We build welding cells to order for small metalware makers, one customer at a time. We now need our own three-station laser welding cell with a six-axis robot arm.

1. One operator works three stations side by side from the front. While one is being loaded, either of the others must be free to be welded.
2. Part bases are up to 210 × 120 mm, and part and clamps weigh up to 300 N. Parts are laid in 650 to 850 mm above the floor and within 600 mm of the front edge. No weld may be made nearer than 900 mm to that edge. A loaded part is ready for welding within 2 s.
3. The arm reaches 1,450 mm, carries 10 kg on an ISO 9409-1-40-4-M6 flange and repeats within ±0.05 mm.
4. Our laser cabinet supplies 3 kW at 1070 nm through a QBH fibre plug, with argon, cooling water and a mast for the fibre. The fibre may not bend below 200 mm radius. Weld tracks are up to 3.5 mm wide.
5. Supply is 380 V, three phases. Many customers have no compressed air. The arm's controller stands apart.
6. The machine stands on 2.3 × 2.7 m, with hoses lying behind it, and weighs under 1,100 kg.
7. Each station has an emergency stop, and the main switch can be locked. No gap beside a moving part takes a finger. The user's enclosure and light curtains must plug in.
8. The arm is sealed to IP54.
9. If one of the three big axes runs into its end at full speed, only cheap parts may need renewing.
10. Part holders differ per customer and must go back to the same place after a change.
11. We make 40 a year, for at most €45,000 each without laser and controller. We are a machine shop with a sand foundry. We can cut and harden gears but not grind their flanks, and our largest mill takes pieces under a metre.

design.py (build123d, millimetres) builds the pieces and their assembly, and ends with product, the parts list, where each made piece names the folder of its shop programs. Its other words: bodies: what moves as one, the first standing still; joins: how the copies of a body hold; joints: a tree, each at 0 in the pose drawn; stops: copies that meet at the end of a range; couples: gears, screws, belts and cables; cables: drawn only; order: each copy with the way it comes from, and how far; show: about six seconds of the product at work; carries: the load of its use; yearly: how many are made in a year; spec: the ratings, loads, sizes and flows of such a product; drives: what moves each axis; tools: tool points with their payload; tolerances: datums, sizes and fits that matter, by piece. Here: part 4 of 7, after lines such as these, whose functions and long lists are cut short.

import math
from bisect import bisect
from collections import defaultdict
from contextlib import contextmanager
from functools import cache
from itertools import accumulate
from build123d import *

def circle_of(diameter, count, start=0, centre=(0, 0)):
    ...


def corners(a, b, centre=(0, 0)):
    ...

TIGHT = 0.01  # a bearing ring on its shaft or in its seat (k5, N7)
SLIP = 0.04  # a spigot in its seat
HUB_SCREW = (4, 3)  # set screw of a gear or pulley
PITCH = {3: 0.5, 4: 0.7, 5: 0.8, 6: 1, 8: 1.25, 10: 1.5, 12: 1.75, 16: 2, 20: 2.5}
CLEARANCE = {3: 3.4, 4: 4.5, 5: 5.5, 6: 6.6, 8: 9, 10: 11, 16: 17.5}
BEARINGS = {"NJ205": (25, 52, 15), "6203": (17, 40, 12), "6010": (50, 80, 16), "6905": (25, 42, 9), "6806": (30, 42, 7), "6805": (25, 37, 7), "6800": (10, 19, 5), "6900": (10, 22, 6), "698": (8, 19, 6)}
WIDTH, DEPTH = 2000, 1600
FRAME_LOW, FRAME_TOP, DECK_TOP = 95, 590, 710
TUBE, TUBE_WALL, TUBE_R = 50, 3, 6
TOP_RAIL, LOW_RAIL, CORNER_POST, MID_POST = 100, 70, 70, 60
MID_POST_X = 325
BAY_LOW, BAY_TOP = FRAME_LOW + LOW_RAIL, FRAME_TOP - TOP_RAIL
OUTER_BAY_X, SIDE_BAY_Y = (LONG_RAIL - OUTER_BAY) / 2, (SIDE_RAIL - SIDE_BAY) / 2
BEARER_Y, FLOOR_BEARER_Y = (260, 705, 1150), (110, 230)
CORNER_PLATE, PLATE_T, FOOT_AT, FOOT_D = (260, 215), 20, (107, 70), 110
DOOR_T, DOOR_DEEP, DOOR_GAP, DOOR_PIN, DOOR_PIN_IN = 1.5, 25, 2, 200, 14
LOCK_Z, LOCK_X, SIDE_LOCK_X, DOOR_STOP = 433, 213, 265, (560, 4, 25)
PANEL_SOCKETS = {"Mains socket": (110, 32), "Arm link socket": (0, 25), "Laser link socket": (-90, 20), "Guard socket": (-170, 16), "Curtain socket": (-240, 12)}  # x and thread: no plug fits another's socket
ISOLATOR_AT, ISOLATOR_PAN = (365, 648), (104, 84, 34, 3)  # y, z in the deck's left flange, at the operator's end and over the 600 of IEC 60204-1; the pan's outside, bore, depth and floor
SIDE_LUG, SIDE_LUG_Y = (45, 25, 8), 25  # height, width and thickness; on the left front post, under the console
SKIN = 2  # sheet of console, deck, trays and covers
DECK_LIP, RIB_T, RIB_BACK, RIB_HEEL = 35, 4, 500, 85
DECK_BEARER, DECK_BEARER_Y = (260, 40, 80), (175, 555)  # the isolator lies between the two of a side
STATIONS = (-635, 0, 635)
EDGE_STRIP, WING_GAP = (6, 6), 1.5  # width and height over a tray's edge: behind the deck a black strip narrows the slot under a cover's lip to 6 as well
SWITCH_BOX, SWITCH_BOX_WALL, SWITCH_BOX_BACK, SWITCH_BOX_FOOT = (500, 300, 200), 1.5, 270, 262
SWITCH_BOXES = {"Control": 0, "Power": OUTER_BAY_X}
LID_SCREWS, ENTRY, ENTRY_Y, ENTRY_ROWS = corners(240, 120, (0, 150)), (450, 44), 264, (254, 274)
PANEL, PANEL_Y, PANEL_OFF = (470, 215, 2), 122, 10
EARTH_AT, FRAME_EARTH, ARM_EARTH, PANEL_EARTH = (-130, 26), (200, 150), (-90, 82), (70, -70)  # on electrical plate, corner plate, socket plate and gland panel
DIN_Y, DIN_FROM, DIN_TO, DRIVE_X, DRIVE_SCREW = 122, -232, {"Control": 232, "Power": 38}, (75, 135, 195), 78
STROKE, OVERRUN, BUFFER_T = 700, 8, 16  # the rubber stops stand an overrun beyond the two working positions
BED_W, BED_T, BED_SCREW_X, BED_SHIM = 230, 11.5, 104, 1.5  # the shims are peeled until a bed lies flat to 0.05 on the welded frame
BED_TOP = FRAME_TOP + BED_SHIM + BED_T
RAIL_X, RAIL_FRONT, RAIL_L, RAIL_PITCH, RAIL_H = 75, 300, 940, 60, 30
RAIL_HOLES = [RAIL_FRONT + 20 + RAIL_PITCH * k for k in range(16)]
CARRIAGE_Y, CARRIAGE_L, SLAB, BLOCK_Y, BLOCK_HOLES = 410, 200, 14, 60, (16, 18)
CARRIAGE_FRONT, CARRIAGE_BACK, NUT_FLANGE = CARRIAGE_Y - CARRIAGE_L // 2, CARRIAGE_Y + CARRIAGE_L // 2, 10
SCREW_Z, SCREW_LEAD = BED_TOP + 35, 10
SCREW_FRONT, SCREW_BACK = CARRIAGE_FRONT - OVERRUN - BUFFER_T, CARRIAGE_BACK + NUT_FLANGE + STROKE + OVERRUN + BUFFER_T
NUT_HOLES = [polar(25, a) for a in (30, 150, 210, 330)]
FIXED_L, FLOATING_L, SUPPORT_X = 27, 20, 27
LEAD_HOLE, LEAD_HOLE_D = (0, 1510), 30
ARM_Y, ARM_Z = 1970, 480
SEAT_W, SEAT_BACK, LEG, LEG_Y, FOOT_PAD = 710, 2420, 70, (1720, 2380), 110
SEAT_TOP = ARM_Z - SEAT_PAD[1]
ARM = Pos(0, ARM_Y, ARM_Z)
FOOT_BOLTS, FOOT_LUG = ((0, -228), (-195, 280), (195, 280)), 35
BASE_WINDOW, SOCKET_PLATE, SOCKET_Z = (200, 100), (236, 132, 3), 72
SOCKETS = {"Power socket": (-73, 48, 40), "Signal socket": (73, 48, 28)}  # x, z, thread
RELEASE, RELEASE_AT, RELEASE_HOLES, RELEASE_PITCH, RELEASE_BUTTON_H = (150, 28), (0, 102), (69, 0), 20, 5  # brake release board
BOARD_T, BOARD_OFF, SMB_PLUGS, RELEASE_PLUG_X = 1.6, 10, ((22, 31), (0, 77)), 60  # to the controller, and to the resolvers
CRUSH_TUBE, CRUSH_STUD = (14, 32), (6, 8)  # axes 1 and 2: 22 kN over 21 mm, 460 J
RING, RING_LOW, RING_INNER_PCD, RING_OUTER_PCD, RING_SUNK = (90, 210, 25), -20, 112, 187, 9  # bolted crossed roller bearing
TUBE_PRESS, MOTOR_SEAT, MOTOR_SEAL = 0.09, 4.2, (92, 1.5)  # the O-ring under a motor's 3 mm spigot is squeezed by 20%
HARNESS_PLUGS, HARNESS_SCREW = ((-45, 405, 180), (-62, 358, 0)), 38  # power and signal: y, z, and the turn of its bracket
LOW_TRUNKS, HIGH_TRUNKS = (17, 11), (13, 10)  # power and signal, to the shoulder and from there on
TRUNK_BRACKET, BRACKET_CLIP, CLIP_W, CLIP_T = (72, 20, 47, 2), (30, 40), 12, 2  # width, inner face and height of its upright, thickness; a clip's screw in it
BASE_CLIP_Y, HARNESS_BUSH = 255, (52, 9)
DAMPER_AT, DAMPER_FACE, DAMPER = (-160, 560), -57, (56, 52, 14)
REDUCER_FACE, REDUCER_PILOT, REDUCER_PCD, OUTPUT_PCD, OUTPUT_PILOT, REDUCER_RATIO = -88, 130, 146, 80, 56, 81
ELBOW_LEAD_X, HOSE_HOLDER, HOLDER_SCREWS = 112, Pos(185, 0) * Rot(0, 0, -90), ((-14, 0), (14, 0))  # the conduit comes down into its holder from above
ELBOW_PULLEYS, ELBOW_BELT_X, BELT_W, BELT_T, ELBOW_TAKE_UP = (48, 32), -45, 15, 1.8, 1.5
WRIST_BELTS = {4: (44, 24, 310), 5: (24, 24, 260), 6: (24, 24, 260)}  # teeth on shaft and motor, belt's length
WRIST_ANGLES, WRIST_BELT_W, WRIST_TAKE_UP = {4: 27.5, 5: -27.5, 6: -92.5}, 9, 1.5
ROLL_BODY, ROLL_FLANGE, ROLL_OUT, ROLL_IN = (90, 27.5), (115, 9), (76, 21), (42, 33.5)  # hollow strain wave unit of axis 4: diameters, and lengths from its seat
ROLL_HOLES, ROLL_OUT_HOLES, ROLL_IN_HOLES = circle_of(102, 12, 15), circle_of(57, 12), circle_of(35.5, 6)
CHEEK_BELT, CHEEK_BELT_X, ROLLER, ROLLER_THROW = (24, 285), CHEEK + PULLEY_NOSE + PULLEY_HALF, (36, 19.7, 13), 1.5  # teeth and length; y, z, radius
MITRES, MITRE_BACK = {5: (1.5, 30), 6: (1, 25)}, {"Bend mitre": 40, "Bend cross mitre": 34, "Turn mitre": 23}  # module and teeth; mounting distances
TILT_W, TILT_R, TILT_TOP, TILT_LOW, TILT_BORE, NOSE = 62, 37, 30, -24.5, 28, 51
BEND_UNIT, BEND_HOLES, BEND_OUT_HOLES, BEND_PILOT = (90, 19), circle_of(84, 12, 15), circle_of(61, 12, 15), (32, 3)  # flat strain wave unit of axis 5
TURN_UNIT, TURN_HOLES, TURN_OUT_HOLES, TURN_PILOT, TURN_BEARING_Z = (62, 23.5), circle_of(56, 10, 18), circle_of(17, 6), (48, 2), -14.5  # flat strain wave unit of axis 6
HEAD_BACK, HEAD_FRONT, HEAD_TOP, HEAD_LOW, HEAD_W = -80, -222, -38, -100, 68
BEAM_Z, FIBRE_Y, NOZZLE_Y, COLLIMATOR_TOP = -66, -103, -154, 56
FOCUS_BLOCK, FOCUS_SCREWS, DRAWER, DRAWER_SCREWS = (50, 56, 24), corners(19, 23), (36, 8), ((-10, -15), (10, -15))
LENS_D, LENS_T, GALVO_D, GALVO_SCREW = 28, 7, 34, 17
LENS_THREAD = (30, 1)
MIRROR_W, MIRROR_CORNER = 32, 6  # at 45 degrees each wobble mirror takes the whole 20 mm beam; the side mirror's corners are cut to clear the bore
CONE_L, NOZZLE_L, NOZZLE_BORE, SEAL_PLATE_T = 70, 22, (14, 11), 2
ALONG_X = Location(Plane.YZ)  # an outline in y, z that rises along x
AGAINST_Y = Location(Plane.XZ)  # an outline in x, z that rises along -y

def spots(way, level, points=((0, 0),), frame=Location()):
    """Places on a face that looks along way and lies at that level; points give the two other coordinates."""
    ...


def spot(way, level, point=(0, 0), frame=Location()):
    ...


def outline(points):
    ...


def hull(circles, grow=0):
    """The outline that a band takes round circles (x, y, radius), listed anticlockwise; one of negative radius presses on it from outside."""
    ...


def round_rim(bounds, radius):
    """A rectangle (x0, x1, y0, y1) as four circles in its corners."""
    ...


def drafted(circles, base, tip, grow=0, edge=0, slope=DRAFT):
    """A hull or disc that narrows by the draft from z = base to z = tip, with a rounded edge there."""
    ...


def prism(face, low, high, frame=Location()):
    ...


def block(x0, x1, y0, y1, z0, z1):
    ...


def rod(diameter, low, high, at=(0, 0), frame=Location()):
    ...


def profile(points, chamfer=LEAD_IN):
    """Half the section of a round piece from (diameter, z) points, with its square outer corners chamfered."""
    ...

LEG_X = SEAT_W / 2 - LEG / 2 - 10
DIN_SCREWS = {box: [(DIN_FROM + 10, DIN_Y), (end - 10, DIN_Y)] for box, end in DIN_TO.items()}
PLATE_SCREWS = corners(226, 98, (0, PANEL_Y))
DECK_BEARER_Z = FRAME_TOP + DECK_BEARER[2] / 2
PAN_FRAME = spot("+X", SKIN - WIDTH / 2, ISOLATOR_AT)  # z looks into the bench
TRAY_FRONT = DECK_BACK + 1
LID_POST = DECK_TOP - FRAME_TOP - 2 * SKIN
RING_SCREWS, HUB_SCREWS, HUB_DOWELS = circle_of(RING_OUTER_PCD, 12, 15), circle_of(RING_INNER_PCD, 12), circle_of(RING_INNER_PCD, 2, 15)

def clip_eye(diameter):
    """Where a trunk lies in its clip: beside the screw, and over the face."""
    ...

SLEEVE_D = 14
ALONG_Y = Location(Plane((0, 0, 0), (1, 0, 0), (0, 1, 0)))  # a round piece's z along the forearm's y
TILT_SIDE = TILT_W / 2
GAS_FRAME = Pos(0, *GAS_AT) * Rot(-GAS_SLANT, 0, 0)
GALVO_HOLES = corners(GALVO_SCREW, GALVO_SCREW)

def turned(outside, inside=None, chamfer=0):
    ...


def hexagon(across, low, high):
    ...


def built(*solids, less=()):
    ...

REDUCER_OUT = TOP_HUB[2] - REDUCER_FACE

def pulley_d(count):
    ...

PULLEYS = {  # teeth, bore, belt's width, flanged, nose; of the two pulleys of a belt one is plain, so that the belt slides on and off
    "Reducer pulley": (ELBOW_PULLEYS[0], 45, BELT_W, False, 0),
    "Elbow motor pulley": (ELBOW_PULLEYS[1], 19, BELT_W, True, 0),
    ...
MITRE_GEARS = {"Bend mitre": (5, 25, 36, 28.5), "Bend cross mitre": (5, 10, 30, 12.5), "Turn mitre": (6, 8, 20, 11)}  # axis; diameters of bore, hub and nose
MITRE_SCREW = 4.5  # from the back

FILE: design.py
@cache
def make_tray_post():
    """Screws a tray down, and carries the lid over it."""
    return built(hexagon(10, 0, LID_POST), rod(5, -10, 0), less=[rod(5, LID_POST - 12, LID_POST)])


@cache
def make_damper():
    width, height, thickness = DAMPER
    return built(drafted(round_rim((-width / 2, width / 2, -height / 2, height / 2), 6), 0, thickness, edge=3), less=[turned([-1, 6.6, thickness - 3, 19, thickness + 1])])


# ---------------------------------------------------------------- electrical parts of the arm
PLUG_H, HOLDER_EYE = 22, (25, 21)


@cache
def make_lead_sleeve(lead):
    return turned([-9, SLEEVE_D, 0, 19, 3, 13, 8], [-9, lead, 8], 0.5)


@cache
def make_trunk_clip(diameter):
    """DIN 3016: its screw draws the band and its rubber lining shut round the trunk, which runs along y."""
    (out, up), half = clip_eye(diameter), CLIP_W / 2
    band = [rod(2 * up, -half, half, (out, up), AGAINST_Y), block(-half, out, -half, half, 0, CLIP_T)]
    return built(*band, less=[rod(CLEARANCE[4], -1, CLIP_T + 1), rod(diameter, -half - 1, half + 1, (out, up), AGAINST_Y)])


@cache
def make_harness_bush():
    diameter, length = HARNESS_BUSH
    return turned([-length, diameter + 2 * TIGHT, 0, diameter + 4, 3], [-length, diameter - 8, 3], 1.5)


@cache
def make_button_boot():
    """A diaphragm that seals the hole over a brake release button; a lip holds it in, and its stem ends 0.3 short of the button."""
    inner, end = SOCKET_PLATE[2], SOCKET_PLATE[2] + BOARD_OFF - RELEASE_BUTTON_H - 0.3
    with BuildPart() as boot:
        revolve(profile([(0, -1.5), (12, -1.5), (12, 0), (8, 0), (8, inner), (8.8, inner), (7.6, inner + 1.5), (6, inner + 1.5), (6, -0.8), (3.5, -0.8), (3.5, end), (0, end)], 0.3), Axis.Z)
    return boot.part


@cache
def make_motor_seal():
    bore, cord = MOTOR_SEAL
    return built(Solid.make_torus((bore + cord) / 2, cord / 2))


@cache
def make_conduit_holder():
    eye, foot = rod(39, -10, 10, HOLDER_EYE, ALONG_X), [block(-10, 10, -8, HOLDER_EYE[0], 0, 5), block(-21, 21, -8, 8, 0, 5)]
    return built(eye, *foot, less=[rod(28, -11, 11, HOLDER_EYE, ALONG_X), *(rod(CLEARANCE[6], -1, 6, p) for p in HOLDER_SCREWS)])


@cache
def make_harness_plug(length):
    """A keyed multi-way plug and socket on two feet."""
    return built(block(-HARNESS_SCREW - 6, HARNESS_SCREW + 6, -12, 12, 0, 4), block(-length / 2, length / 2, -18, 18, 0, PLUG_H), less=[rod(4.5, -1, 5, (side * HARNESS_SCREW, 0)) for side in (-1, 1)])


@cache
def make_panel_socket(thread):
    """A round socket that goes through a panel from its face at z = 0."""
    return turned([-18, thread, 0, thread + 7, 4, thread, 22], [-18, 0, 10, thread - 6, 22], 0.4)


@cache
def make_ring_nut(thread, across, height):
    return built(hexagon(across, 0, height), less=[rod(thread, -1, height + 1)])


@cache
def make_board_post():
    return built(hexagon(5.5, 0, BOARD_OFF), less=[rod(3, -1, BOARD_OFF + 1)])


# ---------------------------------------------------------------- head optics
@cache
def make_lens():
    with BuildPart() as lens:
        with BuildSketch(Plane.XZ):
            with BuildLine():
                Polyline((LENS_D / 2 - 2, 0), (LENS_D / 2, 0), (LENS_D / 2, LENS_T), (0, LENS_T), (0, -1.2))
                SagittaArc((0, -1.2), (LENS_D / 2 - 2, 0), -0.3)
            make_face()
        revolve(axis=Axis.Z)
    return lens.part


@cache
def make_cover_glass():
    return turned([0, LENS_D, 2])


@cache
def make_galvo_case(reach):
    flange = prism(hull(round_rim((-21, 21, -21, 21), 4)), 0, 4)
    return built(flange, turned([-reach, GALVO_D - 0.1, 0, 26, 12]), less=[rod(3.4, -1, 5, p) for p in GALVO_HOLES] + [turned([-reach - 1, 4.1, 3 - reach, 10, 6])])


@cache
def make_galvo_side_mirror():
    """Turns the beam from the collimator forward."""
    reach = HEAD_W / 2
    glass = block(-MIRROR_W / 2, MIRROR_W / 2, -2, 0, -reach - 12, 14 - reach)
    return built(turned([13 - reach, 4, -14.8, 9, 5]), Rot(0, 0, 45) * glass.chamfer(MIRROR_CORNER, None, glass.edges().filter_by(Axis.Y)))


@cache
def make_galvo_front_mirror():
    """Turns the beam down into the focus lens, and lets the camera look through."""
    reach = NOZZLE_Y - HEAD_FRONT
    return built(turned([2.5 - reach, 4, -46.8, 9, 5]), Pos(0, 0, -reach) * Rot(-45, 0, 0) * rod(MIRROR_W, 0, 3.5))

@cache
def make_fibre_plug():
    """QBH plug with its two water nipples; its shoulder seats on z = 0."""
    return built(turned([-12, 20, 0, 26, 50, 29, 64, 24, 122, 16, 132], [-12, 8, 20, 0, 132], 0.5), rod(9, -26, 26, (0, 57), ALONG_X))


@cache
def make_camera():
    return turned([-8, 12, 0, 15, 36, 24, 78, 10, 86], chamfer=1)


@cache
def make_nozzle():
    with BuildPart() as nozzle:
        revolve(profile([(NOZZLE_BORE[0], 7), (16, 7), (16, 0), (19, 0), (19, -6), (13, -NOZZLE_L), (NOZZLE_BORE[1], -NOZZLE_L)], 0), Axis.Z)
    return nozzle.part


@cache
def make_gas_fitting():
    """A push-in elbow for 6 mm hose."""
    return built(turned([-5, 6, 0, 10, 16]), rod(11, -4, 22, (0, 11), AGAINST_Y * Pos(0, 0, -18)), less=[rod(3, -6, 11), rod(6, 0, 23, (0, 11), AGAINST_Y * Pos(0, 0, -23))])


# ---------------------------------------------------------------- slide parts
def rail_section(play):
    half = [(10, 0), (10, 8), (7.3, 10), (7.3, 12), (10, 14), (10, 17.5)]
    half = [(x + play, z + play * (z > 17)) for x, z in half]
    return outline(half + [(-x, z) for x, z in half[::-1]])


@cache
def make_profile_rail():
    return built(prism(rail_section(0), -RAIL_FRONT - RAIL_L, -RAIL_FRONT, AGAINST_Y), less=[Pos(0, y) * turned([-1, 6, 9, 9.5, 18]) for y in RAIL_HOLES])


@cache
def make_rail_block():
    holes = [rod(5, RAIL_H - 8, RAIL_H + 1, p) for p in corners(*BLOCK_HOLES)]
    return built(block(-22, 22, -25.3, 25.3, 4.6, RAIL_H), block(-21.3, 21.3, -38.7, 38.7, 4.6, RAIL_H - 1.3), less=[prism(rail_section(0.05), -40, 40, AGAINST_Y), *holes])


@cache
def make_ball_screw():
    return turned([SCREW_FRONT - 15, 15, SCREW_FRONT, 20, SCREW_BACK, 15, SCREW_BACK + 40, 12, SCREW_BACK + 60], chamfer=0.4)


@cache
def make_ball_nut():
    body = turned([-37, 39 - SLIP, 0, 62, NUT_FLANGE], [-37, 20.1, NUT_FLANGE], 0.4)
    return built(body, less=[block(-40, 40, side * 23, side * 40, -1, 11) for side in (-1, 1)] + [rod(5.5, -1, 11, p) for p in NUT_HOLES])


@cache
def make_screw_support(length):
    """A pillow block for the ball screw, with its axis along y."""
    low = BED_TOP - SCREW_Z
    housing = [block(-35, 35, -length / 2, length / 2, low, 0), block(-20, 20, -length / 2, length / 2, low, 20)]
    return built(*housing, less=[rod(22.1, -length, length, frame=ALONG_Y), *(rod(6.6, low - 1, 1, (side * SUPPORT_X, 0)) for side in (-1, 1))])


@cache
def make_support_ring(length):
    return built(ALONG_Y * turned([-length / 2, 22, length / 2], [-length / 2, 15 - TIGHT, length / 2]))


COUPLING_SCREWS = ((6, 6), (7, 29))  # shaft's radius, z


@cache
def make_coupling():
    return built(turned([0, 30, 12, 27, 23, 30, 35], [0, 12, 16, 0, 19, 14, 35], 0.5), less=[rod(5, 0, 16, (0, z), ALONG_X) for _, z in COUPLING_SCREWS])


@cache
def make_slide_buffer():
    return turned([0, 38, BUFFER_T], [0, 24, BUFFER_T])


@cache
def make_lead_bush():
    return turned([-BED_T, LEAD_HOLE_D, 0, LEAD_HOLE_D + 5, 2], [-BED_T, LEAD_HOLE_D - 6, 2], 0.8)


@cache
def make_edge_strip():
    """It is pushed onto a tray's edge, which lies on z = 0."""
    width, high = EDGE_STRIP
    return built(block(-width / 2, width / 2, TRAY_FRONT, DEPTH, -high, high), less=[block(-SKIN / 2, SKIN / 2, TRAY_FRONT, DEPTH, -high, 0)])


@cache
def make_limit_switch():
    return turned([-22, 12, 0, 17, 4, 12, RAIL_H - 2])


# ---------------------------------------------------------------- bench fittings
FOOT_LOW = FRAME_LOW - PLATE_T


@cache
def make_levelling_foot():
    with BuildPart() as foot:
        revolve(profile([(0, 0), (FOOT_D, 0), (FOOT_D, 14), (FOOT_D - 8, 19), (44, 34), (30, 40), (20, 40), (20, FRAME_LOW + 12), (0, FRAME_LOW + 12)], 2), Axis.Z)
    return foot.part


@cache
def make_lock_barrel():
    """A quarter-turn lock with a key socket in its head; the door's face lies on z = 0."""
    body = turned([-DOOR_DEEP - 4, 19, 0, 28, 4], chamfer=1)
    flats = [block(side * 8, side * 11, -11, 11, -40, 0) for side in (-1, 1)]
    return built(body, less=[*flats, turned([-8, 16, 5], [-8, 8, 2, 0, 5]), rod(5, -40, 8 - DOOR_DEEP - 4)])


@cache
def make_lock_cam():
    return built(prism(hull(((0, 0, 10), (0, 42, 8))), -3, 0), turned([-7, 10, -3, 5, 7]))


# ---------------------------------------------------------------- push buttons and emergency stops
PUSH_BEZEL = 29.5  # bezel diameter
PUSH_BEZEL_H = 11  # bezel height
PUSH_THREAD = 22  # barrel thread, major diameter
PUSH_BUTTON = 22.5  # button diameter
PUSH_RAISE = 0  # button's top above the bezel
PUSH_TRAVEL = 4  # button travel
PUSH_PANEL = 2  # panel thickness for which the nut is drawn
PUSH_BLOCKS = [-10, 0]  # x of each contact block's middle
PUSH_BLOCK_L = 40  # contact block length, along y
PUSH_DEPTH = 52  # depth behind the panel's front


@cache
def make_push_barrel():
    with BuildPart() as barrel:
        with Locations((0, 0, PUSH_BEZEL_H / 2)):
            Cylinder(PUSH_BEZEL / 2, PUSH_BEZEL_H)
        chamfer(barrel.edges().sort_by(Axis.Z)[-1], 2.2)
        with Locations((0, 0, -9)):
            Cylinder(PUSH_THREAD / 2, 18)
        with Locations((0, 0, 1)):
            Cylinder(PUSH_BUTTON / 2 + 0.15, 20, align=(Align.CENTER, Align.CENTER, Align.MIN), mode=Mode.SUBTRACT)
        with Locations((0, PUSH_THREAD / 2, -0.8)):
            Box(3, 2.4, 1.6)  # key for the notch in the panel
    return barrel.part


@cache
def make_push_button():
    with BuildPart() as button:
        with Locations((0, 0, 1.2 + PUSH_TRAVEL)):
            Cylinder(PUSH_BUTTON / 2, PUSH_BEZEL_H + PUSH_RAISE - 1.2 - PUSH_TRAVEL, align=(Align.CENTER, Align.CENTER, Align.MIN))
        fillet(button.edges().sort_by(Axis.Z)[-1], 0.8)
    return button.part


@cache
def make_push_nut():
    with BuildPart() as nut:
        with BuildSketch(Plane.XY.offset(-PUSH_PANEL)):
            Circle(14)
            with PolarLocations(14, 12):
                Circle(1, mode=Mode.SUBTRACT)  # grips for the ring spanner
            Circle(PUSH_THREAD / 2 + 0.05, mode=Mode.SUBTRACT)
        extrude(amount=-5)
    return nut.part


@cache
def make_push_blocks():
    with BuildPart() as blocks:
        with BuildSketch(Plane.XY.offset(-14)):
            RectangleRounded(30, PUSH_BLOCK_L, 2)  # collar that clips on the barrel
        extrude(amount=-10)
        with Locations((0, 0, -14)):
            Cylinder(PUSH_THREAD / 2 + 0.05, 8, mode=Mode.SUBTRACT)
        with Locations(*[(x, 0, -12 - PUSH_DEPTH / 2) for x in PUSH_BLOCKS]):
            Box(9.6, PUSH_BLOCK_L - 2, PUSH_DEPTH - 24)
        with Locations(*[(x, s * (PUSH_BLOCK_L / 2 - 6), -PUSH_DEPTH) for x in PUSH_BLOCKS for s in (-1, 1)]):
            Cylinder(3.3, 8, mode=Mode.SUBTRACT)  # terminal screws
        with Locations(*[(x, s * (PUSH_BLOCK_L / 2 - 6), -PUSH_DEPTH + 3) for x in PUSH_BLOCKS for s in (-1, 1)]):
            Cylinder(2.8, 2.4)
            Box(6, 0.8, 1.2, align=(Align.CENTER, Align.CENTER, Align.MAX), mode=Mode.SUBTRACT)
    return blocks.part


STOP_D = 22  # threaded body in the hole
STOP_COLLAR = 29.5  # collar diameter
STOP_COLLAR_H = 11  # collar height
STOP_HEAD = 40  # mushroom head diameter
STOP_HEAD_H = 19  # head height
STOP_RISE = 39  # head's top above the panel, without a key
STOP_TRAVEL = 5  # travel to the latch
STOP_KEY_D = 0  # lock barrel in the head, 0 for twist release
STOP_PANEL = 2  # panel thickness that it is drawn for
STOP_MAX_PANEL = 5  # thickest panel
STOP_NUT = 29  # fixing ring diameter
STOP_NUT_H = 6  # fixing ring height
STOP_DEEP = 47  # depth behind the panel's front, without solder tabs
STOP_BLOCK_W = 10  # width of one contact block
STOP_BLOCK_L = 38  # length of the contact blocks
STOP_BLOCKS = 2  # contact blocks side by side
STOP_SCREW = 5.5  # head of a terminal screw, turned from behind (0: solder tabs)
STOP_TERM_W = 0  # solder tab's width (0: screw terminals)
STOP_TERM_T = 0  # solder tab's thickness
STOP_TERM_L = 0  # solder tab's length


@cache
def make_stop_body():
    with BuildPart() as body:
        Cylinder(STOP_COLLAR / 2, STOP_COLLAR_H, align=(Align.CENTER, Align.CENTER, Align.MIN))
        fillet(body.edges().group_by(Axis.Z)[-1], 1.2)
        Cylinder(STOP_D / 2, STOP_MAX_PANEL + STOP_NUT_H + 2, rotation=(180, 0, 0), align=(Align.CENTER, Align.CENTER, Align.MIN))
        with Locations((0, 0, STOP_COLLAR_H)):
            Cylinder(0.41 * STOP_D + 0.15, 2 * STOP_TRAVEL + 2, mode=Mode.SUBTRACT)  # the head's stem slides here
    return body.part


@cache
def make_stop_head():
    with BuildPart() as head:
        with Locations((0, 0, STOP_RISE - STOP_HEAD_H / 2)):
            Cylinder(STOP_HEAD / 2, STOP_HEAD_H)
        fillet(head.edges().group_by(Axis.Z)[-1], 0.5 * STOP_HEAD_H)
        fillet(head.edges().group_by(Axis.Z)[0], 1.5)
        with Locations((0, 0, STOP_COLLAR_H - 0.8)):
            Cylinder(0.41 * STOP_D, STOP_RISE - STOP_COLLAR_H - 2, align=(Align.CENTER, Align.CENTER, Align.MIN))
        if STOP_KEY_D:
            with Locations((0, 0, STOP_RISE - 1)):
                Cylinder(STOP_KEY_D / 2, 5, align=(Align.CENTER, Align.CENTER, Align.MIN))
            with Locations((0, 0, STOP_RISE + 4)):
                Box(2, 0.55 * STOP_KEY_D, 6, mode=Mode.SUBTRACT)  # keyway
        else:
            with BuildSketch(Plane.XY.offset(STOP_RISE)):  # arrows that show the way to turn
                for a in (0, 120, 240):
                    SlotArc(CenterArc((0, 0), 0.19 * STOP_HEAD, a, 60), 0.035 * STOP_HEAD)
                    with Locations(Location((0.19 * STOP_HEAD * math.cos(math.radians(a)), 0.19 * STOP_HEAD * math.sin(math.radians(a)), 0), (0, 0, a + 30))):
                        RegularPolygon(0.07 * STOP_HEAD, 3)
            extrude(amount=-0.7, mode=Mode.SUBTRACT)
    return head.part


@cache
def make_stop_nut():
    with BuildPart() as nut:
        with Locations((0, 0, -STOP_PANEL - STOP_NUT_H / 2)):
            Cylinder(STOP_NUT / 2, STOP_NUT_H)
            with PolarLocations(STOP_NUT / 2, 12):
                Cylinder(0.05 * STOP_NUT, STOP_NUT_H, mode=Mode.SUBTRACT)
            Cylinder(STOP_D / 2, STOP_NUT_H, mode=Mode.SUBTRACT)
    return nut.part


@cache
def make_stop_contacts():
    top = -STOP_MAX_PANEL - STOP_NUT_H - 2
    with BuildPart() as contacts:
        with Locations((0, 0, top - 3)):
            Box(STOP_COLLAR, STOP_COLLAR, 6)  # coupling on the body's end
        fillet(contacts.edges().filter_by(Axis.Z), 2)
        with Locations((0, 0, (top - 6 - STOP_DEEP) / 2)):
            with GridLocations(STOP_BLOCK_W, 0, STOP_BLOCKS, 1):
                Box(STOP_BLOCK_W - 0.3, STOP_BLOCK_L, STOP_DEEP + top - 6)
        if STOP_SCREW:
            with GridLocations(STOP_BLOCK_W, STOP_BLOCK_L, STOP_BLOCKS, 2):
                with Locations((0, 0, 8 - STOP_DEEP)):
                    Box(4.5, 12, 4.5, mode=Mode.SUBTRACT)  # the wire goes in at the block's end
            with GridLocations(STOP_BLOCK_W, STOP_BLOCK_L - 10, STOP_BLOCKS, 2):
                with Locations((0, 0, -STOP_DEEP)):
                    Cylinder(STOP_SCREW / 2 + 0.5, 6, mode=Mode.SUBTRACT)
                with Locations((0, 0, 2.2 - STOP_DEEP)):
                    Cylinder(STOP_SCREW / 2, 2.4)  # terminal screw, sunk
                with Locations((0, 0, 1 - STOP_DEEP)):
                    Box(STOP_SCREW, 1, 1.6, mode=Mode.SUBTRACT)
        else:
            with Locations((0, 0, -STOP_DEEP - STOP_TERM_L / 2)):
                with GridLocations(STOP_BLOCK_W, STOP_BLOCK_L - 1.6 * STOP_TERM_W, STOP_BLOCKS, 2):
                    Box(STOP_TERM_W, STOP_TERM_T, STOP_TERM_L)
    return contacts.part


# ---------------------------------------------------------------- switchgear
DIN_UNITS = {"Terminal strip": (-205, 50, 58, 47), "Main breaker": (-140, 72, 85, 72), "Branch breakers": (-65, 72, 85, 72), "Contactor": (4, 56, 78, 86), "Power supply": (-145, 63, 125, 114), "Fuse block": (-95, 30, 72, 57), "Safety relay": (-54, 45, 99, 114), "Safety module": (-19.5, 22.5, 99, 114), "PLC": (85, 182, 90, 83), "PLC module": (202, 45, 90, 83)}  # x, width, height, depth
ON_RAIL = {"Control": ("Terminal strip", "Power supply", "Fuse block", "Safety relay", "Safety module", "PLC", "PLC module"), "Power": ("Terminal strip", "Main breaker", "Branch breakers", "Contactor")}
PLATE_TOP = PANEL_OFF + PANEL[2]
BOX_FEET = [(side * SWITCH_BOX_FOOT, SWITCH_BOX_BACK - y) for side in (-1, 1) for y in FLOOR_BEARER_Y]  # in x, z
ENTRY_HOLES = defaultdict(list)  # for each box: x, y and diameter of every lead that goes in


def entry_outline(grow):
    return hull(round_rim((-ENTRY[0] / 2, ENTRY[0] / 2, ENTRY_Y - ENTRY[1] / 2, ENTRY_Y + ENTRY[1] / 2), 5), grow)


@cache
def make_switch_box():
    """With its feet, the bosses for the electrical plate, and a rim with the lid's gasket and threads."""
    (width, height, depth), t = SWITCH_BOX, SWITCH_BOX_WALL
    room = [block(t - width / 2, width / 2 - t, t, height - t, t, depth - 8), block(14 - width / 2, width / 2 - 14, 8, height - 8, t, depth + 1), prism(entry_outline(0), -1, 3)]
    shell = built(block(-width / 2, width / 2, 0, height, 0, depth), less=room)
    feet = [block(x - 13, x + 13, 0, 3, z - 15, z + 15) for x, z in BOX_FEET]
    holes = [rod(6, -1, 4, (x, -z), Rot(-90, 0, 0)) for x, z in BOX_FEET] + [rod(5, 1, PANEL_OFF, p) for p in PLATE_SCREWS] + [rod(5, depth - 9, depth, p) for p in LID_SCREWS]
    return built(shell, *feet, *(rod(12, 1, PANEL_OFF, p) for p in PLATE_SCREWS), less=holes)


@cache
def make_switch_box_lid():
    width, height, depth = SWITCH_BOX
    return built(block(-width / 2, width / 2, 0, height, depth, depth + SWITCH_BOX_WALL), less=[rod(6, depth - 1, depth + 3, p) for p in LID_SCREWS])


@cache
def make_entry_strip(box):
    """Its membranes are pierced by the leads, and grip them."""
    t = SWITCH_BOX_WALL
    return built(prism(entry_outline(4), -4, 0), prism(entry_outline(0), 0, t), prism(entry_outline(0.8), t, t + 2), less=[rod(d, -5, 5, (x, y)) for x, y, d in ENTRY_HOLES[box]])


@cache
def make_isolator():
    return built(block(-34, 34, -34, 34, ISOLATOR_PAN[3], 62), less=[rod(22, 0, 14)])


@cache
def make_isolator_handle():
    return built(turned([-12, 60, 0, 22, 12]), block(-6, 6, -27, 27, -32, -12))


@cache
def make_din_rail(box):
    """IEC 60715 top hat rail, 35 x 7.5."""
    hat = [(-17.5, 7.5), (-17.5, 6.5), (-13.5, 6.5), (-13.5, 0), (13.5, 0), (13.5, 6.5), (17.5, 6.5), (17.5, 7.5), (12.5, 7.5), (12.5, 1), (-12.5, 1), (-12.5, 7.5)]
    return built(prism(outline(hat), DIN_FROM, DIN_TO[box], ALONG_X), less=[rod(4.5, -1, 2, (x, 0)) for x, _ in DIN_SCREWS[box]])


@cache
def make_din_unit(name):
    _, width, height, depth = DIN_UNITS[name]
    case = [block(-width / 2, width / 2, -height / 2, height / 2, 3, 0.7 * depth), block(-width / 2, width / 2, -height / 4, height / 4, 3, depth)]
    return built(*case, less=[block(-width, width, -17.5, 17.5, 6.4, 7.5), block(-width, width, -17, 17, 0, 7.5)])


@cache
def make_servo_drive():
    feet = block(-22, 22, -DRIVE_SCREW - 7, DRIVE_SCREW + 7, 0, 4)
    return built(feet, block(-22, 22, -70, 70, 0, 135), block(-12, 12, -55, -5, 135, 147), block(-12, 12, 10, 55, 135, 147), less=[rod(4.5, -1, 5, (0, side * DRIVE_SCREW)) for side in (-1, 1)])


# ================================================================ list of pieces
PIECES = {}
ORANGE, GREY, WHITE, BRIGHT, BLACK = "#f2560c paint", "#787b7a paint", "#e4eaea paint", "stainless steel", "black anodised"


def made(material, finish, *names):
    for name in names:
        PIECES[name] = {"folder": name.lower().replace(" ", "_"), "material": material, "finish": finish}


def bought(what, material, finish, parts, **more):
    """One unit as sold; parts maps the name of each of its pieces to its grams."""
    for name, grams in parts.items():
        PIECES[name] = {"bought": what, "material": material, "finish": finish, **({"grams": grams} if grams else {}), **more}


def point(frame, at=(0, 0, 0)):
    return [round(v, 3) for v in (frame * Pos(at)).position]


def threads(name, size, low, high, points=((0, 0),), male=False, pitch=None):
    PIECES[name].setdefault("threads", []).extend({"male": male, "d": size, "pitch": pitch or PITCH[size], "from": [*p, low], "to": [*p, high]} for p in points)


made("mild steel S235", GREY, "Front top rail", "Rear top rail", "Side top rail", "Long low rail", "Side low rail", "Bearer", "Floor bearer", "Corner post", "Mid post", "Deck bearer", "Door stop", "Side lug", "Corner plate", "Seat leg", "Seat side tie", "Seat cross tie", "Seat link", "Foot pad", "Arm seat", "Seat pad", "Deck rib")
made("steel DC01", GREY, "Console", "Console end")
made("steel DC01", WHITE, "Centre door", "Outer door", "Side door", "Gland panel")
made("galvanised steel DX51D", "zinc steel", "Electrical plate", "Trunk bracket")
made("mild steel S235", "zinc steel", "Trunk plate")
made("stainless steel 304", BRIGHT, "Deck", "Tray", "Left tray", "Right tray", "Tray lid", "Left lid", "Right lid", "Slide cover", "Cover beam", "Cover end", "Nest", "Damper plate", "Seal plate")
made("mild steel S235", "ground steel", "Slide bed")
made("aluminium 6061-T6", "aluminium", "Carriage", "Slide motor mount", "Elbow motor bracket", "Motor plate", "Bend carrier", "Isolator pan")
made("aluminium 6061-T6", BLACK, "Fixture plate", "Head bracket", "Head body", "Collimator", "Focus block", "Glass drawer", "Nozzle cone", "Gas pipe")
made("cast iron", ORANGE, "Base", "Gear case", "Gear cover")
made("aluminium A356", ORANGE, "Lower arm", "Arm housing", "Rear cover", "Neck", "Wrist housing")
made("aluminium 6061-T6", ORANGE, "Cable cover", "Side cover", "Shoulder cap", "Elbow cap", "Forearm tube", "Wrist cap", "Bend cheek", "Turn cheek", "Tilt body", "Tilt cap")
made("steel C45", ORANGE, "Stop pin", "Stop guide")
made("steel C45", "zinc steel", "Stop block")
made("mild steel S235", ORANGE, "Socket plate", "Bottom plate")
made("case-hardening steel 16MnCr5", "steel", "Main wheel", "Main scissor", "Second wheel", "Second scissor", "First wheel", "Slow shaft", "Fast shaft", "Motor pinion")
made("spring steel", "steel", "Scissor spring")
made("steel C45", "blackened steel", "Output hub")
made("steel C45", "steel", "Cable tube", "Roll shaft", "Bend shaft", "Turn shaft", "Turn spacer", "Bend cross shaft", "Turn cross shaft", "Bend input shaft", "Turn input shaft", "Hollow trunnion")
made("steel C45", "nickel", "Tool flange")
made("FR4", "green plastic", "Measuring board", "Brake release board")
made("steel C45", "steel", "Bend spacer", "Cross spacer")
threads("Collimator", 36, -8, -3, male=True, pitch=1.5)
threads("Head body", 36, HEAD_TOP, HEAD_TOP - 11, [(0, FIBRE_Y)], pitch=1.5)
threads("Nozzle cone", 30, 8, 2, male=True, pitch=1)
threads("Focus block", 30, -FOCUS_BLOCK[2], 9 - FOCUS_BLOCK[2], pitch=1)
threads("Gas pipe", 16, 10, 3, male=True, pitch=1.5)
PIECES["Head bracket"]["threads"] = [{"male": False, "d": 16, "pitch": 1.5, "from": list(GAS_FRAME.position), "to": list((GAS_FRAME * Pos(0, 0, 12)).position)}]

bought("AC servo motor 2 kW, 400 V, 6.4 N m at 3000 rpm, 4500 rpm at most, with 24 V spring brake of 8 N m, keyed hollow shaft, shaft seal and resolver", "steel", ORANGE, {"Main motor stator": 4300, "Main motor rotor": 1700, "Main motor brake": 1100, "Main motor resolver": 700})
bought("AC servo motor 750 W, 400 V, 2.4 N m at 3000 rpm, 4500 rpm at most, with 24 V spring brake and resolver", "steel", "black paint", {"Elbow motor stator": 1700, "Elbow motor rotor": 850, "Elbow motor brake": 600, "Elbow motor resolver": 250})
bought("AC servo motor 400 W, 400 V, 1.3 N m at 3000 rpm, 6000 rpm at most, with 24 V spring brake and resolver, shaft 14 x 48", "steel", "black paint", {"Wrist motor stator": 750, "Wrist motor rotor": 450, "Wrist motor brake": 300, "Wrist motor resolver": 140})
bought("AC servo motor 400 W, 230 V, 1.3 N m, 3000 rpm, with 17 bit encoder", "steel", "black paint", {"Slide motor stator": 750, "Slide motor rotor": 420, "Slide motor encoder": 150})
bought("hollow cycloidal reducer 81 to 1, 200 N m, with main bearings and seals, bore 30", "steel", "steel", {"Reducer case": 2400, "Reducer output": 2300, "Reducer input": 290})
PIECES["Reducer case"]["finish"] = ORANGE
threads("Reducer output", 8, REDUCER_OUT, REDUCER_OUT + 18, circle_of(OUTPUT_PCD, 8))
bought("strain wave reducer, hollow unit 25, 50 to 1, 39 N m, 98 N m peak, bore 29, sealed and greased", "steel", "steel", {"Roll unit case": 1428, "Roll unit output": 420, "Roll unit input": 200})
threads("Roll unit output", 4, ROLL_OUT[1], ROLL_OUT[1] - 8, ROLL_OUT_HOLES)
threads("Roll unit input", 3, -ROLL_IN[1], 5 - ROLL_IN[1], ROLL_IN_HOLES)
bought("strain wave reducer, flat unit 20, 80 to 1, 24 N m, 51 N m peak, with output seal, greased", "steel", "steel", {"Bend unit case": 250, "Bend unit output": 220, "Bend wave generator": 50})
threads("Bend unit output", 4, TILT_SIDE, TILT_SIDE + 8, BEND_OUT_HOLES)
bought("strain wave reducer, flat unit 17, 50 to 1, 11 N m, 23 N m peak, with output seal, greased", "steel", "steel", {"Turn unit case": 260, "Turn unit output": 160, "Turn wave generator": 40})
threads("Turn unit output", 4, -NOSE, 8.5 - NOSE, TURN_OUT_HOLES)
PIECES["Roll unit case"]["finish"] = PIECES["Turn unit case"]["finish"] = ORANGE
bought("bolted crossed roller bearing 90 x 210 x 25, both rings tapped, static 76.8 kN", "bearing steel", "ground steel", {"Main bearing outer ring": 3041, "Main bearing inner ring": 1859})
threads("Main bearing inner ring", 8, RING[2], 0, HUB_SCREWS)
threads("Main bearing outer ring", 8, 0, RING[2], RING_SCREWS)
OTHER_BEARINGS = {"NJ205": "cylindrical roller bearing NJ205, 25 x 52 x 15, static 27 kN", "6010": "deep groove ball bearing 6010-2RZ, 50 x 80 x 16", "6806": "deep groove ball bearing 6806-2RS, 30 x 42 x 7"}
OTHER_BEARINGS |= {size: "deep groove ball bearing {}-2RZ C3, {} x {} x {}".format(size, *BEARINGS[size]) for size in ("6905", "6805", "6800", "6900", "698")}  # the fast ones of the wrist have the wider clearance
for size in BEARINGS:
    bought(OTHER_BEARINGS.get(size, f"BEARING {size}"), "bearing steel", "ground steel", {f"Bearing {size} inner ring": 0, f"Bearing {size} outer ring": 0})
bought("collared oil plug M12 x 1.5 with captive seal", "steel", ORANGE, {"Oil plug": 0})
threads("Oil plug", 12, 0, -10, male=True, pitch=1.5)
for name, lead in (("Lead sleeve", 9), ("Thin lead sleeve", 7)):
    bought(f"sealing sleeve that grips a {lead} mm lead in a 14 mm hole", "rubber", "black rubber", {name: 0})
bought("edge bush for a 30 mm hole", "rubber", "black rubber", {"Lead bush": 0})
bought("sealing diaphragm with stem for an 8 mm hole", "rubber", "black rubber", {"Button boot": 0})
PIECES["Motor seal"] = {"bought": "ORING 92x1.5", "material": "rubber NBR", "finish": "black rubber"}
for name, what in (("Motor bolt", "ISO4017 M6x25"), ("Motor nut", "ISO7040 M6"), ("Wrist motor nut", "ISO4032 M5"), ("Clinch nut", "CLINCH M4")):
    PIECES[name] = {"bought": what, "finish": "zinc steel"}
bought("hinged holder for 28 mm slit corrugated conduit, two screws", "pa66", "black plastic", {"Conduit holder": 0})
bought("rotary shaft seal 130 x 160 x 11, type A, nbr", "rubber", "black rubber", {"Hub seal": 0})
bought("rotary shaft seal 50 x 68 x 8, type A, nbr", "rubber", "black rubber", {"Tube seal": 0})
HUBS_SET = {}  # for each gear and pulley: its bore and outside, and the z of its set screw
for name, (axis, bore, hub, _) in MITRE_GEARS.items():
    bought("straight mitre gear, module {}, {} teeth, case-hardened, mounting distance {}, finish-bored {} F7, tapped for a set screw".format(*MITRES[axis], MITRE_BACK[name], bore), "case-hardening steel 16MnCr5", "blackened steel", {name: 0})
    HUBS_SET[name] = (bore, hub, MITRE_BACK[name] - MITRE_SCREW)
for name, (count, bore, width, flanged, _) in PULLEYS.items():
    bought(f"timing pulley HTD 5M, {count} teeth, {width} mm belt, {'with' if flanged else 'without'} flanges, finish-bored {bore} F7, tapped for a set screw", "steel", "steel", {name: 0})
    HUBS_SET[name] = (bore, pulley_d(count), 0)
for name, (bore, outside, z) in HUBS_SET.items():
    PIECES[name]["threads"] = [{"male": False, "d": HUB_SCREW[0], "pitch": PITCH[HUB_SCREW[0]], "from": [outside / 2, 0, z], "to": [bore / 2, 0, z]}]
PIECES["Hub screw"] = {"bought": "ISO4026 M{}x{}".format(*HUB_SCREW), "finish": "blackened steel"}
for name, length, width in (("Elbow belt", 815, BELT_W), ("Roll belt", WRIST_BELTS[4][2], WRIST_BELT_W), ("Wrist belt", WRIST_BELTS[5][2], WRIST_BELT_W), ("Cheek belt", CHEEK_BELT[1], WRIST_BELT_W)):
    bought(f"timing belt round-tooth 5 mm, {width} wide, carbon cord for {1100 * width // BELT_W:,} N, endless, {length} long, {length // 5} teeth", "rubber", "black rubber", {name: 0}, flexible=True)
bought("eccentric belt tension roller 26 x 9.5 on a sealed ball bearing, throw 1.5, for an M5 screw", "steel", "steel", {"Belt roller": 0})
bought("parallel key DIN 6885 A 8 x 7 x 14", "steel", "steel", {"Slow key": 0})
bought("parallel key DIN 6885 A 6 x 6 x 10", "steel", "steel", {"Fast key": 0})
bought("parallel key DIN 6885 A 5 x 5 x 16", "steel", "steel", {"Pinion key": 0})
bought("slotted spring pin ISO 8752, 6 x 14", "steel", "blackened steel", {"Scissor pin": 0})
for diameter in LOW_TRUNKS + HIGH_TRUNKS:
    bought(f"rubber-lined cable clip DIN 3016 for {diameter} mm, band 12", "steel", "zinc steel", {f"Trunk clip {diameter}": 8})
bought("cable bush with rounded mouths for a 52 mm hole, bore 44", "pa66", "black plastic", {"Harness bush": 0})
bought(f"self-adhesive edge strip for 2 mm sheet, 6 x 12, {DEPTH - TRAY_FRONT} long", "rubber", "black rubber", {"Edge strip": 0})
bought("hexagon standoff M6 x 40, tapped at both ends", "steel", "zinc steel", {"Pillar": 0})
threads("Pillar", 6, 0, 16)
threads("Pillar", 6, 40, 24)
bought(f"hexagon post M5, 10 across, {LID_POST} long, with a stud of 10, tapped at the top", "steel", "zinc steel", {"Tray post": 0})
threads("Tray post", 5, 0, -10, male=True)
threads("Tray post", 5, LID_POST, LID_POST - 12)
bought("hexagon standoff M3 x 10, tapped through", "brass", "brass", {"Board post": 0})
threads("Board post", 3, 0, BOARD_OFF)
bought("rubber buffer pad 56 x 52 x 14", "rubber", "black rubber", {"Damper": 0})
bought("crush tube 14 x 32 with M6 stud, 22 kN over 21 mm, 460 J, for one stroke", "steel", "blackened steel", {"Crush tube": 22})
threads("Crush tube", CRUSH_STUD[0], 0, -CRUSH_STUD[1], male=True)
bought("honeycomb crush pad 22 x 14 x 24, 12 kN over 16.6 mm, 199 J, for one stroke", "aluminium", "aluminium", {"Stop pad": 6})
bought("hardened locating sleeve 25 x 17.5 x 12", "steel", "ground steel", {"Guide sleeve": 0})
bought("laminated shim 6.6 x 22 x 1.5, peels in layers of 0.05", "stainless steel", "steel", {"Bed shim": 0})
bought("keyed multi-way harness plug and socket, 36 poles, 500 V 16 A", "pa66", "grey plastic", {"Harness plug": 45})
bought("keyed and screened multi-way harness plug and socket, 40 poles, 50 V 3 A", "pa66", "black plastic", {"Signal plug": 35})
ALL_SOCKETS = {name: sizes[-1] for name, sizes in (PANEL_SOCKETS | SOCKETS).items()}
for (name, size), what in zip(ALL_SOCKETS.items(), ("inlet, 3 phases, neutral and earth, 500 V 25 A", "19 poles, 50 V 3 A", "8 poles, 50 V 3 A", "5 poles, 50 V 3 A", "8 poles, 30 V 2 A", "inlet, 32 poles, 500 V 16 A", "12 poles, screened, 50 V 3 A")):
    bought(f"keyed circular panel socket M{size}, {what}", "zinc", "nickel", {name: 0, name + " nut": 0})
    threads(name, size, 0, -18, male=True, pitch=1.5)
    threads(name + " nut", size, 0, 5, pitch=1.5)
bought("fused silica lens 28 x 7, f 100, coated for 1070 nm", "glass", "clear", {"Collimating lens": 0})
bought("fused silica lens 28 x 7, f 150, coated for 1070 nm", "glass", "clear", {"Focus lens": 0})
bought("fused silica cover glass 28 x 2", "glass", "clear", {"Cover glass": 0})
bought("spring-loaded PTFE seal ring for a 28 mm cover glass, 4 high when free", "ptfe", "white plastic", {"Glass seal": 0})
bought("lens retaining ring M30 x 1", "aluminium", BLACK, {"Lens ring": 0})
threads("Lens ring", LENS_THREAD[0], 0, 3, male=True, pitch=LENS_THREAD[1])
bought("wobble galvanometer motor 24 V with side mirror and position sensor", "aluminium", BLACK, {"Side galvo case": 85, "Side galvo mirror": 12})
bought("wobble galvanometer motor 24 V with 45 degree dichroic mirror and position sensor", "aluminium", BLACK, {"Front galvo case": 150, "Front galvo mirror": 20})
bought("QBH fibre plug, water cooled, 3 kW, in its socket", "stainless steel", "chrome", {"Fibre plug": 420})
threads("Fibre plug", 20, 0, -12, male=True, pitch=1.5)
bought("viewing camera 12 V with M12 lens", "aluminium", BLACK, {"Camera": 60})
threads("Camera", 12, 0, -8, male=True, pitch=0.5)
bought("copper welding nozzle M16 x 1, outlet 11, blackened", "copper", "blackened steel", {"Nozzle": 0})
threads("Nozzle", 16, 0, 7, male=True, pitch=1)
bought("push-in elbow M6 for 6 mm hose", "brass", "nickel", {"Gas fitting": 0})
threads("Gas fitting", 6, 0, -5, male=True)
bought("profile rail and carriage 20, standard, 940 long, 17.8 kN", "bearing steel", "ground steel", {"Profile rail": 2080, "Rail block": 300})
threads("Rail block", 5, RAIL_H, RAIL_H - 8, corners(*BLOCK_HOLES))
bought(f"ball screw and nut 20 x 10, thread {SCREW_BACK - SCREW_FRONT} long, 11.1 kN", "bearing steel", "bright steel", {"Ball screw": 2300, "Ball nut": 380})
threads("Ball screw", 15, SCREW_BACK + 40, SCREW_BACK + FIXED_L - 1, male=True, pitch=1)
bought("ball screw support block, bore 15, centre height 35, with a pair of angular contact bearings", "steel", "blackened steel", {"Fixed support": 0, "Fixed support ring": 0})
bought("ball screw support block, bore 15, centre height 35, with a deep groove bearing", "steel", "blackened steel", {"Floating support": 0, "Floating support ring": 0})
bought("bearing lock nut M15 x 1", "steel", "blackened steel", {"Screw lock nut": 0})
threads("Screw lock nut", 15, 0, 10, pitch=1)
bought("jaw coupling 30 x 35, bores 12 and 14, for set screws", "aluminium", "aluminium", {"Coupling": 0})
PIECES["Coupling"]["threads"] = [{"male": False, "d": 5, "pitch": PITCH[5], "from": [15, 0, z], "to": [radius, 0, z]} for radius, z in COUPLING_SCREWS]
PIECES["Set screw"] = {"bought": "ISO4026 M5x8", "finish": "blackened steel"}
bought(f"stop ring 38 x 24 x {BUFFER_T} for a ball screw, 80 Shore A", "rubber", "black rubber", {"Slide buffer": 0})
bought("inductive limit switch M12 x 1, 24 V, 4 mm range on all metals (factor 1)", "brass", "nickel", {"Limit switch": 30})
threads("Limit switch", 12, 0, -22, male=True, pitch=1)
bought("levelling foot M20, base 110, 1500 kg", "steel", "blackened steel", {"Levelling foot": 1100})
threads("Levelling foot", 20, FRAME_LOW + 12, 40, male=True)
PIECES["Foot nut"] = {"bought": "ISO4032 M20", "finish": "zinc steel"}
bought("quarter-turn cabinet lock 19 x 29, cam 50", "zinc", "chrome", {"Lock barrel": 0, "Lock nut": 0, "Lock cam": 0})

threads("Lock barrel", 19, 0, -DOOR_DEEP - 4, male=True, pitch=1)
threads("Lock barrel", 5, -DOOR_DEEP - 4, 4 - DOOR_DEEP)
threads("Lock nut", 19, 0, 4, pitch=1)
threads("Lock cam", 5, 0, 7, male=True)
BUTTON_UNIT, STOP_UNIT = "industrial push button 22 mm, momentary, flush, 1 NO, lit 24 V", "emergency stop button 22 mm, 40 mm head, twist release, 2 NC"
bought(BUTTON_UNIT, "pa66", "chrome", {"Button barrel": 12})
bought(BUTTON_UNIT, "pa66", "grey plastic", {"Button nut": 3, "Button contacts": 30})
for colour, finish in (("Green", "#00b377 plastic"), ("Red", "#e01240 plastic"), ("Yellow", "#f5b400 plastic")):
    bought(BUTTON_UNIT, "pc", finish, {f"{colour} button": 2.5})
bought(STOP_UNIT, "pa6", "grey plastic", {"Stop barrel": 14, "Stop nut": 4, "Stop contacts": 28})
bought(STOP_UNIT, "pa6", "#e8182c plastic", {"Mushroom": 14})
threads("Button barrel", 22, -1, -14, male=True, pitch=1.5)
threads("Button nut", 22, -2, -7, pitch=1.5)
threads("Stop barrel", 22, -13, -0.5, male=True, pitch=1.5)
threads("Stop nut", 22, -8.122, -2.024, pitch=1.5)
bought("steel switch box 500 x 300 x 200, IP54, with screwed lid and feet", "steel", "#cfd2cd paint", {"Switch box": 0, "Switch box lid": 0})
threads("Switch box", 5, PANEL_OFF, 1, PLATE_SCREWS)
threads("Switch box", 5, SWITCH_BOX[2], SWITCH_BOX[2] - 8, LID_SCREWS)
for box, end in DIN_TO.items():
    bought(f"DIN rail 35 x 7.5, {end - DIN_FROM} long", "steel", "zinc steel", {f"{box} DIN rail": 0})
    bought("cable entry strip 450 x 44 with sealing membranes, IP54", "rubber", "black rubber", {f"{box} entry strip": 0})
bought("enclosed rotary isolator switch, 4 poles, 400 V 25 A, lockable, for a 22 mm hole", "pa66", "grey plastic", {"Isolator": 260})
bought(PIECES["Isolator"]["bought"], "pa66", "#e8182c plastic", {"Isolator handle": 50})
threads("Isolator handle", 22, 0, 12, male=True, pitch=1.5)
threads("Isolator", 22, ISOLATOR_PAN[3], 14, pitch=1.5)
for name, what, grams in (
    ("Main breaker", "circuit breaker 4 poles, 400 V 16 A, lockable", 460),
    ("Branch breakers", "four circuit breakers, live and neutral, 230 V 6 A, on a busbar", 480),
    ("Contactor", "contactor 4 poles, 400 V 18 A, coil 24 V, with mirror contact", 450),
    ("Power supply", "power supply 230 V to 24 V 10 A, 240 W", 900),
    ("Fuse block", "five fuse terminals 24 V, each with a 2 A fuse", 90),
    ("Safety relay", "configurable safety relay 24 V, PL e, 4 two-channel inputs, 4 two-channel outputs", 350),
    ("Safety module", "extension of the safety relay, fed through its side, PL e, 4 two-channel inputs, 4 two-channel outputs with off delay", 180),
    ("PLC", "compact PLC 24 V, 24 inputs, 24 transistor outputs, 3 pulse channels", 850),
    ("PLC module", "PLC extension module 24 V, 16 inputs, 8 transistor outputs", 200),
    ("Terminal strip", "terminal strip 8 poles with earth bar, 500 V 24 A", 120),
):
    bought(what, "pa66", "grey plastic", {name: grams})
bought("servo drive 230 V 400 W, 2.8 A, 8.4 A peak, with safe stop 1 and safe torque off", "aluminium", "dark grey plastic", {"Servo drive": 900})
PIECES["Foot washer"] = {"bought": "ISO7089 M16", "finish": "zinc steel"}
PIECES["Earth bolt"] = {"bought": "ISO4017 M6x20", "finish": "zinc steel"}
PIECES["Earth nut"] = {"bought": "ISO4032 M6", "finish": "zinc steel"}
bought("tinned copper cable lug for 6 mm2 wire on a 6 mm earth stud", "copper", "tin", {"Earth lug": 2})
bought("spring lock washer M6, DIN 127 B, 6.1 x 11.8 x 1.6", "steel", "zinc steel", {"Earth lock washer": 0})
bought("hardened heavy washer DIN 7349, 8.4 x 21 x 4", "steel", "blackened steel", {"Hub washer": 0})
bought("large washer 6.4 x 18 x 1.6", "steel", "zinc steel", {"Damper washer": 0})
for name, size in (("Cover dowel", "8x22"), ("Wrist dowel", "5x12"), ("Tool dowel", "6x16"), ("Neck dowel", "6x16"), ("Hub dowel", "8x20"), ("Rail pin", "5x12"), ("Fixture dowel", "6x20"), ("Nest dowel", "5x12")):
    PIECES[name] = {"bought": f"ISO2338 {size}", "finish": "steel"}


# ================================================================ assembly, in the order in which it is done
PLACES, BODIES, JOINS, STEPS = defaultdict(list), defaultdict(list, frame=[]), [], [[]]
UP, DOWN, WORLD = (0, 0, 1), (0, 0, -1), Location()


def heading(frame, way):
    return [round(v, 6) for v in ((frame * Pos(way)).position - frame.position).normalized()]


def place(name, body, *places):
    """Adds copies to a body, and gives their names."""
    first = len(PLACES[name])
    PLACES[name] += places
    copies = [f"{name}-{first + k + 1}" for k in range(len(places))]
    BODIES[body] += copies
    return copies


def step(copies, way, travel, frame=WORLD):
    STEPS[-1].append({"put": list(copies), "from": heading(frame, way), "travel": travel})


def by_path(frame, *moves):
    """The last step goes round a corner; the moves lead from its place outward."""
    STEPS[-1][-1] = {"put": STEPS[-1][-1]["put"], "path": [[round(math.hypot(*move) * v, 3) for v in heading(frame, move)] for move in moves]}


def fit(name, body, at, way=UP, travel=60, frame=None, **joins):
    """Puts on one copy, or a list of them, from a way in frame (its own, if none is named); joins name what holds each."""
    places = at if isinstance(at, list) else [at]
    copies = place(name, body, *places)
    step(copies, way, travel, frame or places[0])
    for kind, others in joins.items():
        for copy in copies:
            join(kind, copy, *([others] if isinstance(others, str) else others))
    return copies if isinstance(at, list) else copies[0]


def join(kind, copy, *others):
    JOINS.extend([copy, other, kind] for other in others)


@contextmanager
def aside(name, way, travel, frame=WORLD):
    """What is fitted inside is built on the bench, and then goes on as one."""
    STEPS.append([])
    yield
    steps = STEPS.pop()
    STEPS[-1].append({"group": name, "steps": steps})
    step(["@" + name], way, travel, frame)


def screws(size, length, body, places, button=False, orange=False):
    """Cap screws are class 12.9; in arm, head and slides all go in with thread lock."""
    name = f"{'Painted ' if orange else ''}{'button' if button else 'cap'} screw M{size}x{length}"
    name = name[0].upper() + name[1:]
    PIECES[name] = {"bought": f"{'ISO7380' if button else 'ISO4762'} M{size}x{length}", "finish": ORANGE if orange else BRIGHT if button else "blackened steel"}
    return fit(name, body, places, UP, length + 2)


def bearing(size, at, inner, outer, way, travel=25, shaft=None, housing=None, seated="press"):
    """An outer ring that is given no housing floats in it."""
    rings = place(f"Bearing {size} inner ring", inner, at) + place(f"Bearing {size} outer ring", outer, at)
    step(rings, way, travel, at)
    for ring, seat_in, kind in zip(rings, (shaft, housing), ("press", seated)):
        if seat_in:
            join(kind, ring, seat_in)
    return rings


def servo(name, at, fixed, turning, travel, feedback="resolver", rotor=None):
    parts = ["stator", feedback] + ["brake"] * (feedback == "resolver")
    copies = place(f"{name} rotor", turning, rotor or at) + [place(f"{name} {part}", fixed, at)[0] for part in parts]
    step(copies, UP, travel, at)
    return copies[1], copies[0]


def fit_hub(name, body, at, way, travel, shaft):
    """A gear or pulley slides on cold, on retaining compound, and its set screw is tightened on the shaft."""
    bore, outside, z = HUBS_SET[name]
    hub = fit(name, body, at, way, travel, glue=shaft)
    fit("Hub screw", body, at * spot("+X", (bore + TIGHT) / 2 + HUB_SCREW[1], (0, z)), travel=round(outside - bore) / 2 + 2)
    return hub


def fit_clip(diameter, body, at):
    fit(f"Trunk clip {diameter}", body, at, travel=25)
    screws(4, 6, body, [at * Pos(0, 0, CLIP_T)], button=True)


# ---------------------------------------------------------------- the welded frame (MIG fillets, ground flush on the faces)
def weld_frame():
    sides, turn, upright = (-1, 1), Rot(0, 0, 90), Rot(0, 90, 0)
    low, top, end_y = FRAME_LOW + LOW_RAIL / 2, FRAME_TOP - TOP_RAIL / 2, (TUBE / 2, DEPTH - TUBE / 2)
    member = lambda name, at, *welds, way=UP, travel=120: fit(name, "frame", at, way, travel, WORLD, weld=list(welds))
    plates, posts, long_low, side_low, long_top, side_top = {}, {}, {}, {}, {}, {}
    plate_at = lambda i, j: Pos(i * WIDTH / 2, DEPTH * j, FRAME_LOW - PLATE_T / 2) * Rot(180 * j, 180 * (i > 0), 0)
    for j in (0, 1):
        for i in sides:
            plates[i, j] = member("Corner plate", plate_at(i, j))
        long_low[j] = member("Long low rail", Pos(0, end_y[j], low) * Rot(0, 0, 180 * j), plates[-1, j], plates[1, j])
    for i in sides:
        side_low[i] = member("Side low rail", Pos(i * (WIDTH - TUBE) / 2, DEPTH / 2, low) * Rot(0, 0, 90 * i), plates[i, 0], plates[i, 1])
        for j in (0, 1):
            posts[i, j] = member("Corner post", Pos(i * (WIDTH - CORNER_POST) / 2, end_y[j], (FRAME_LOW + FRAME_TOP) / 2) * upright, plates[i, j], long_low[j], side_low[i])
    floor = [member("Floor bearer", Pos(0, y, low), *side_low.values()) for y in FLOOR_BEARER_Y]
    middle = (BAY_LOW + BAY_TOP) / 2
    for j, name in enumerate(("Front top rail", "Rear top rail")):
        mids = [member("Mid post", Pos(i * MID_POST_X, end_y[j], middle) * Rot(0, 0, 180 * j) * upright, long_low[j]) for i in sides]
        long_top[j] = member(name, Pos(0, end_y[j], top), posts[-1, j], posts[1, j], *mids)
    for i in sides:
        mid = member("Mid post", Pos(i * (WIDTH - TUBE) / 2, DEPTH / 2, middle) * Rot(0, 0, 90 * i) * upright, side_low[i])
        side_top[i] = member("Side top rail", Pos(i * (WIDTH - TUBE) / 2, DEPTH / 2, top) * turn, posts[i, 0], posts[i, 1], mid)
    bearers = [member("Bearer", Pos(0, y, top), *side_top.values()) for y in BEARER_Y]
    for i in sides:
        member("Deck rib", Pos((i * STATIONS[2] - RIB_T) / 2, 0, 0) * ALONG_X, long_top[0], bearers[0])
    for i in sides:
        for y in DECK_BEARER_Y:
            member("Deck bearer", Pos(i * (WIDTH / 2 - SKIN - DECK_BEARER[1] / 2), y, DECK_BEARER_Z) * Rot(0, 0, 90 * i), side_top[i])
    member("Side lug", Pos(-(WIDTH + SIDE_LUG[2]) / 2, SIDE_LUG_Y, FRAME_TOP - SIDE_LUG[0] / 2) * upright, posts[-1, 0], way=(-1, 0, 0), travel=20)
    for (_, at, _), rail in zip(DOORS, [long_top[0]] * 3 + [long_top[1]] * 2 + [side_top[-1]] * 2 + [side_top[1]] * 2):
        member("Door stop", at * Pos(0, DOOR_DEEP + DOOR_STOP[1] / 2, BAY_TOP - BAY_LOW - DOOR_STOP[2] / 2), rail, way=DOWN, travel=40)
    legs = {}
    for i in sides:
        link = member("Seat link", Pos(i * LEG_X, (DEPTH + LEG_Y[0] - LEG / 2) / 2, low) * turn, long_low[1], way=DOWN)
        legs[i, 0] = member("Seat leg", Pos(i * LEG_X, LEG_Y[0], (FRAME_LOW + SEAT_TOP - PLATE_T) / 2) * upright, link)
        tie = member("Seat side tie", Pos(i * LEG_X, sum(LEG_Y) / 2, low) * turn, legs[i, 0], way=DOWN)
        legs[i, 1] = member("Seat leg", Pos(i * LEG_X, LEG_Y[1], (FRAME_LOW + SEAT_TOP - PLATE_T) / 2) * upright, tie)
    for j, y in enumerate(LEG_Y):
        member("Seat cross tie", Pos(0, y, low), legs[-1, j], legs[1, j], way=DOWN)
        for i in sides:
            member("Foot pad", Pos(i * LEG_X, y, FRAME_LOW), legs[i, j], way=DOWN)
    seat_plate = member("Arm seat", Pos(0, ARM_Y, SEAT_TOP), *legs.values(), way=(0, 1, 0), travel=900)
    member("Seat pad", spots("+Z", 0, FOOT_BOLTS, ARM), seat_plate)
    feet = [(i * (WIDTH / 2 - FOOT_AT[0]), y) for i in sides for y in (FOOT_AT[1], DEPTH - FOOT_AT[1])] + [(i * LEG_X, y) for i in sides for y in LEG_Y]
    with aside("feet", DOWN, 60):
        fit("Levelling foot", "frame", spots("+Z", 0, feet), DOWN)
        fit("Foot nut", "frame", spots("+Z", FOOT_LOW - 18, feet))


DOORS = [("Centre door" if x == 0 else "Outer door", Pos(x, 0, BAY_LOW), LOCK_X) for x in (-OUTER_BAY_X, 0, OUTER_BAY_X)]
DOORS += [("Outer door", Pos(x, DEPTH, BAY_LOW) * Rot(0, 0, 180), LOCK_X) for x in (-OUTER_BAY_X, OUTER_BAY_X)]
DOORS += [("Side door", Pos(i * WIDTH / 2, DEPTH / 2 + y, BAY_LOW) * Rot(0, 0, 90 * i), SIDE_LOCK_X) for i in (-1, 1) for y in (-SIDE_BAY_Y, SIDE_BAY_Y)]
GLAND_PANEL = spot("-Y", DEPTH - TUBE, (0, (BAY_LOW + BAY_TOP) / 2))
BOX_FRAMES = {box: Pos(x, SWITCH_BOX_BACK, BAY_LOW) * AGAINST_Y for box, x in SWITCH_BOXES.items()}
EARTH = {box: at * Pos(*EARTH_AT, PLATE_TOP) * Rot(0, 0, 180) for box, at in BOX_FRAMES.items()}
FRAME_BOND = Pos(WIDTH / 2 - FRAME_EARTH[0], DEPTH - FRAME_EARTH[1], FRAME_LOW) * Rot(0, 0, -90)
PANEL_BOND = GLAND_PANEL * Pos(*PANEL_EARTH, DOOR_T)
ISOLATOR = PAN_FRAME * Pos(0, 0, ISOLATOR_PAN[2])
EARTH_NUT = 5.2
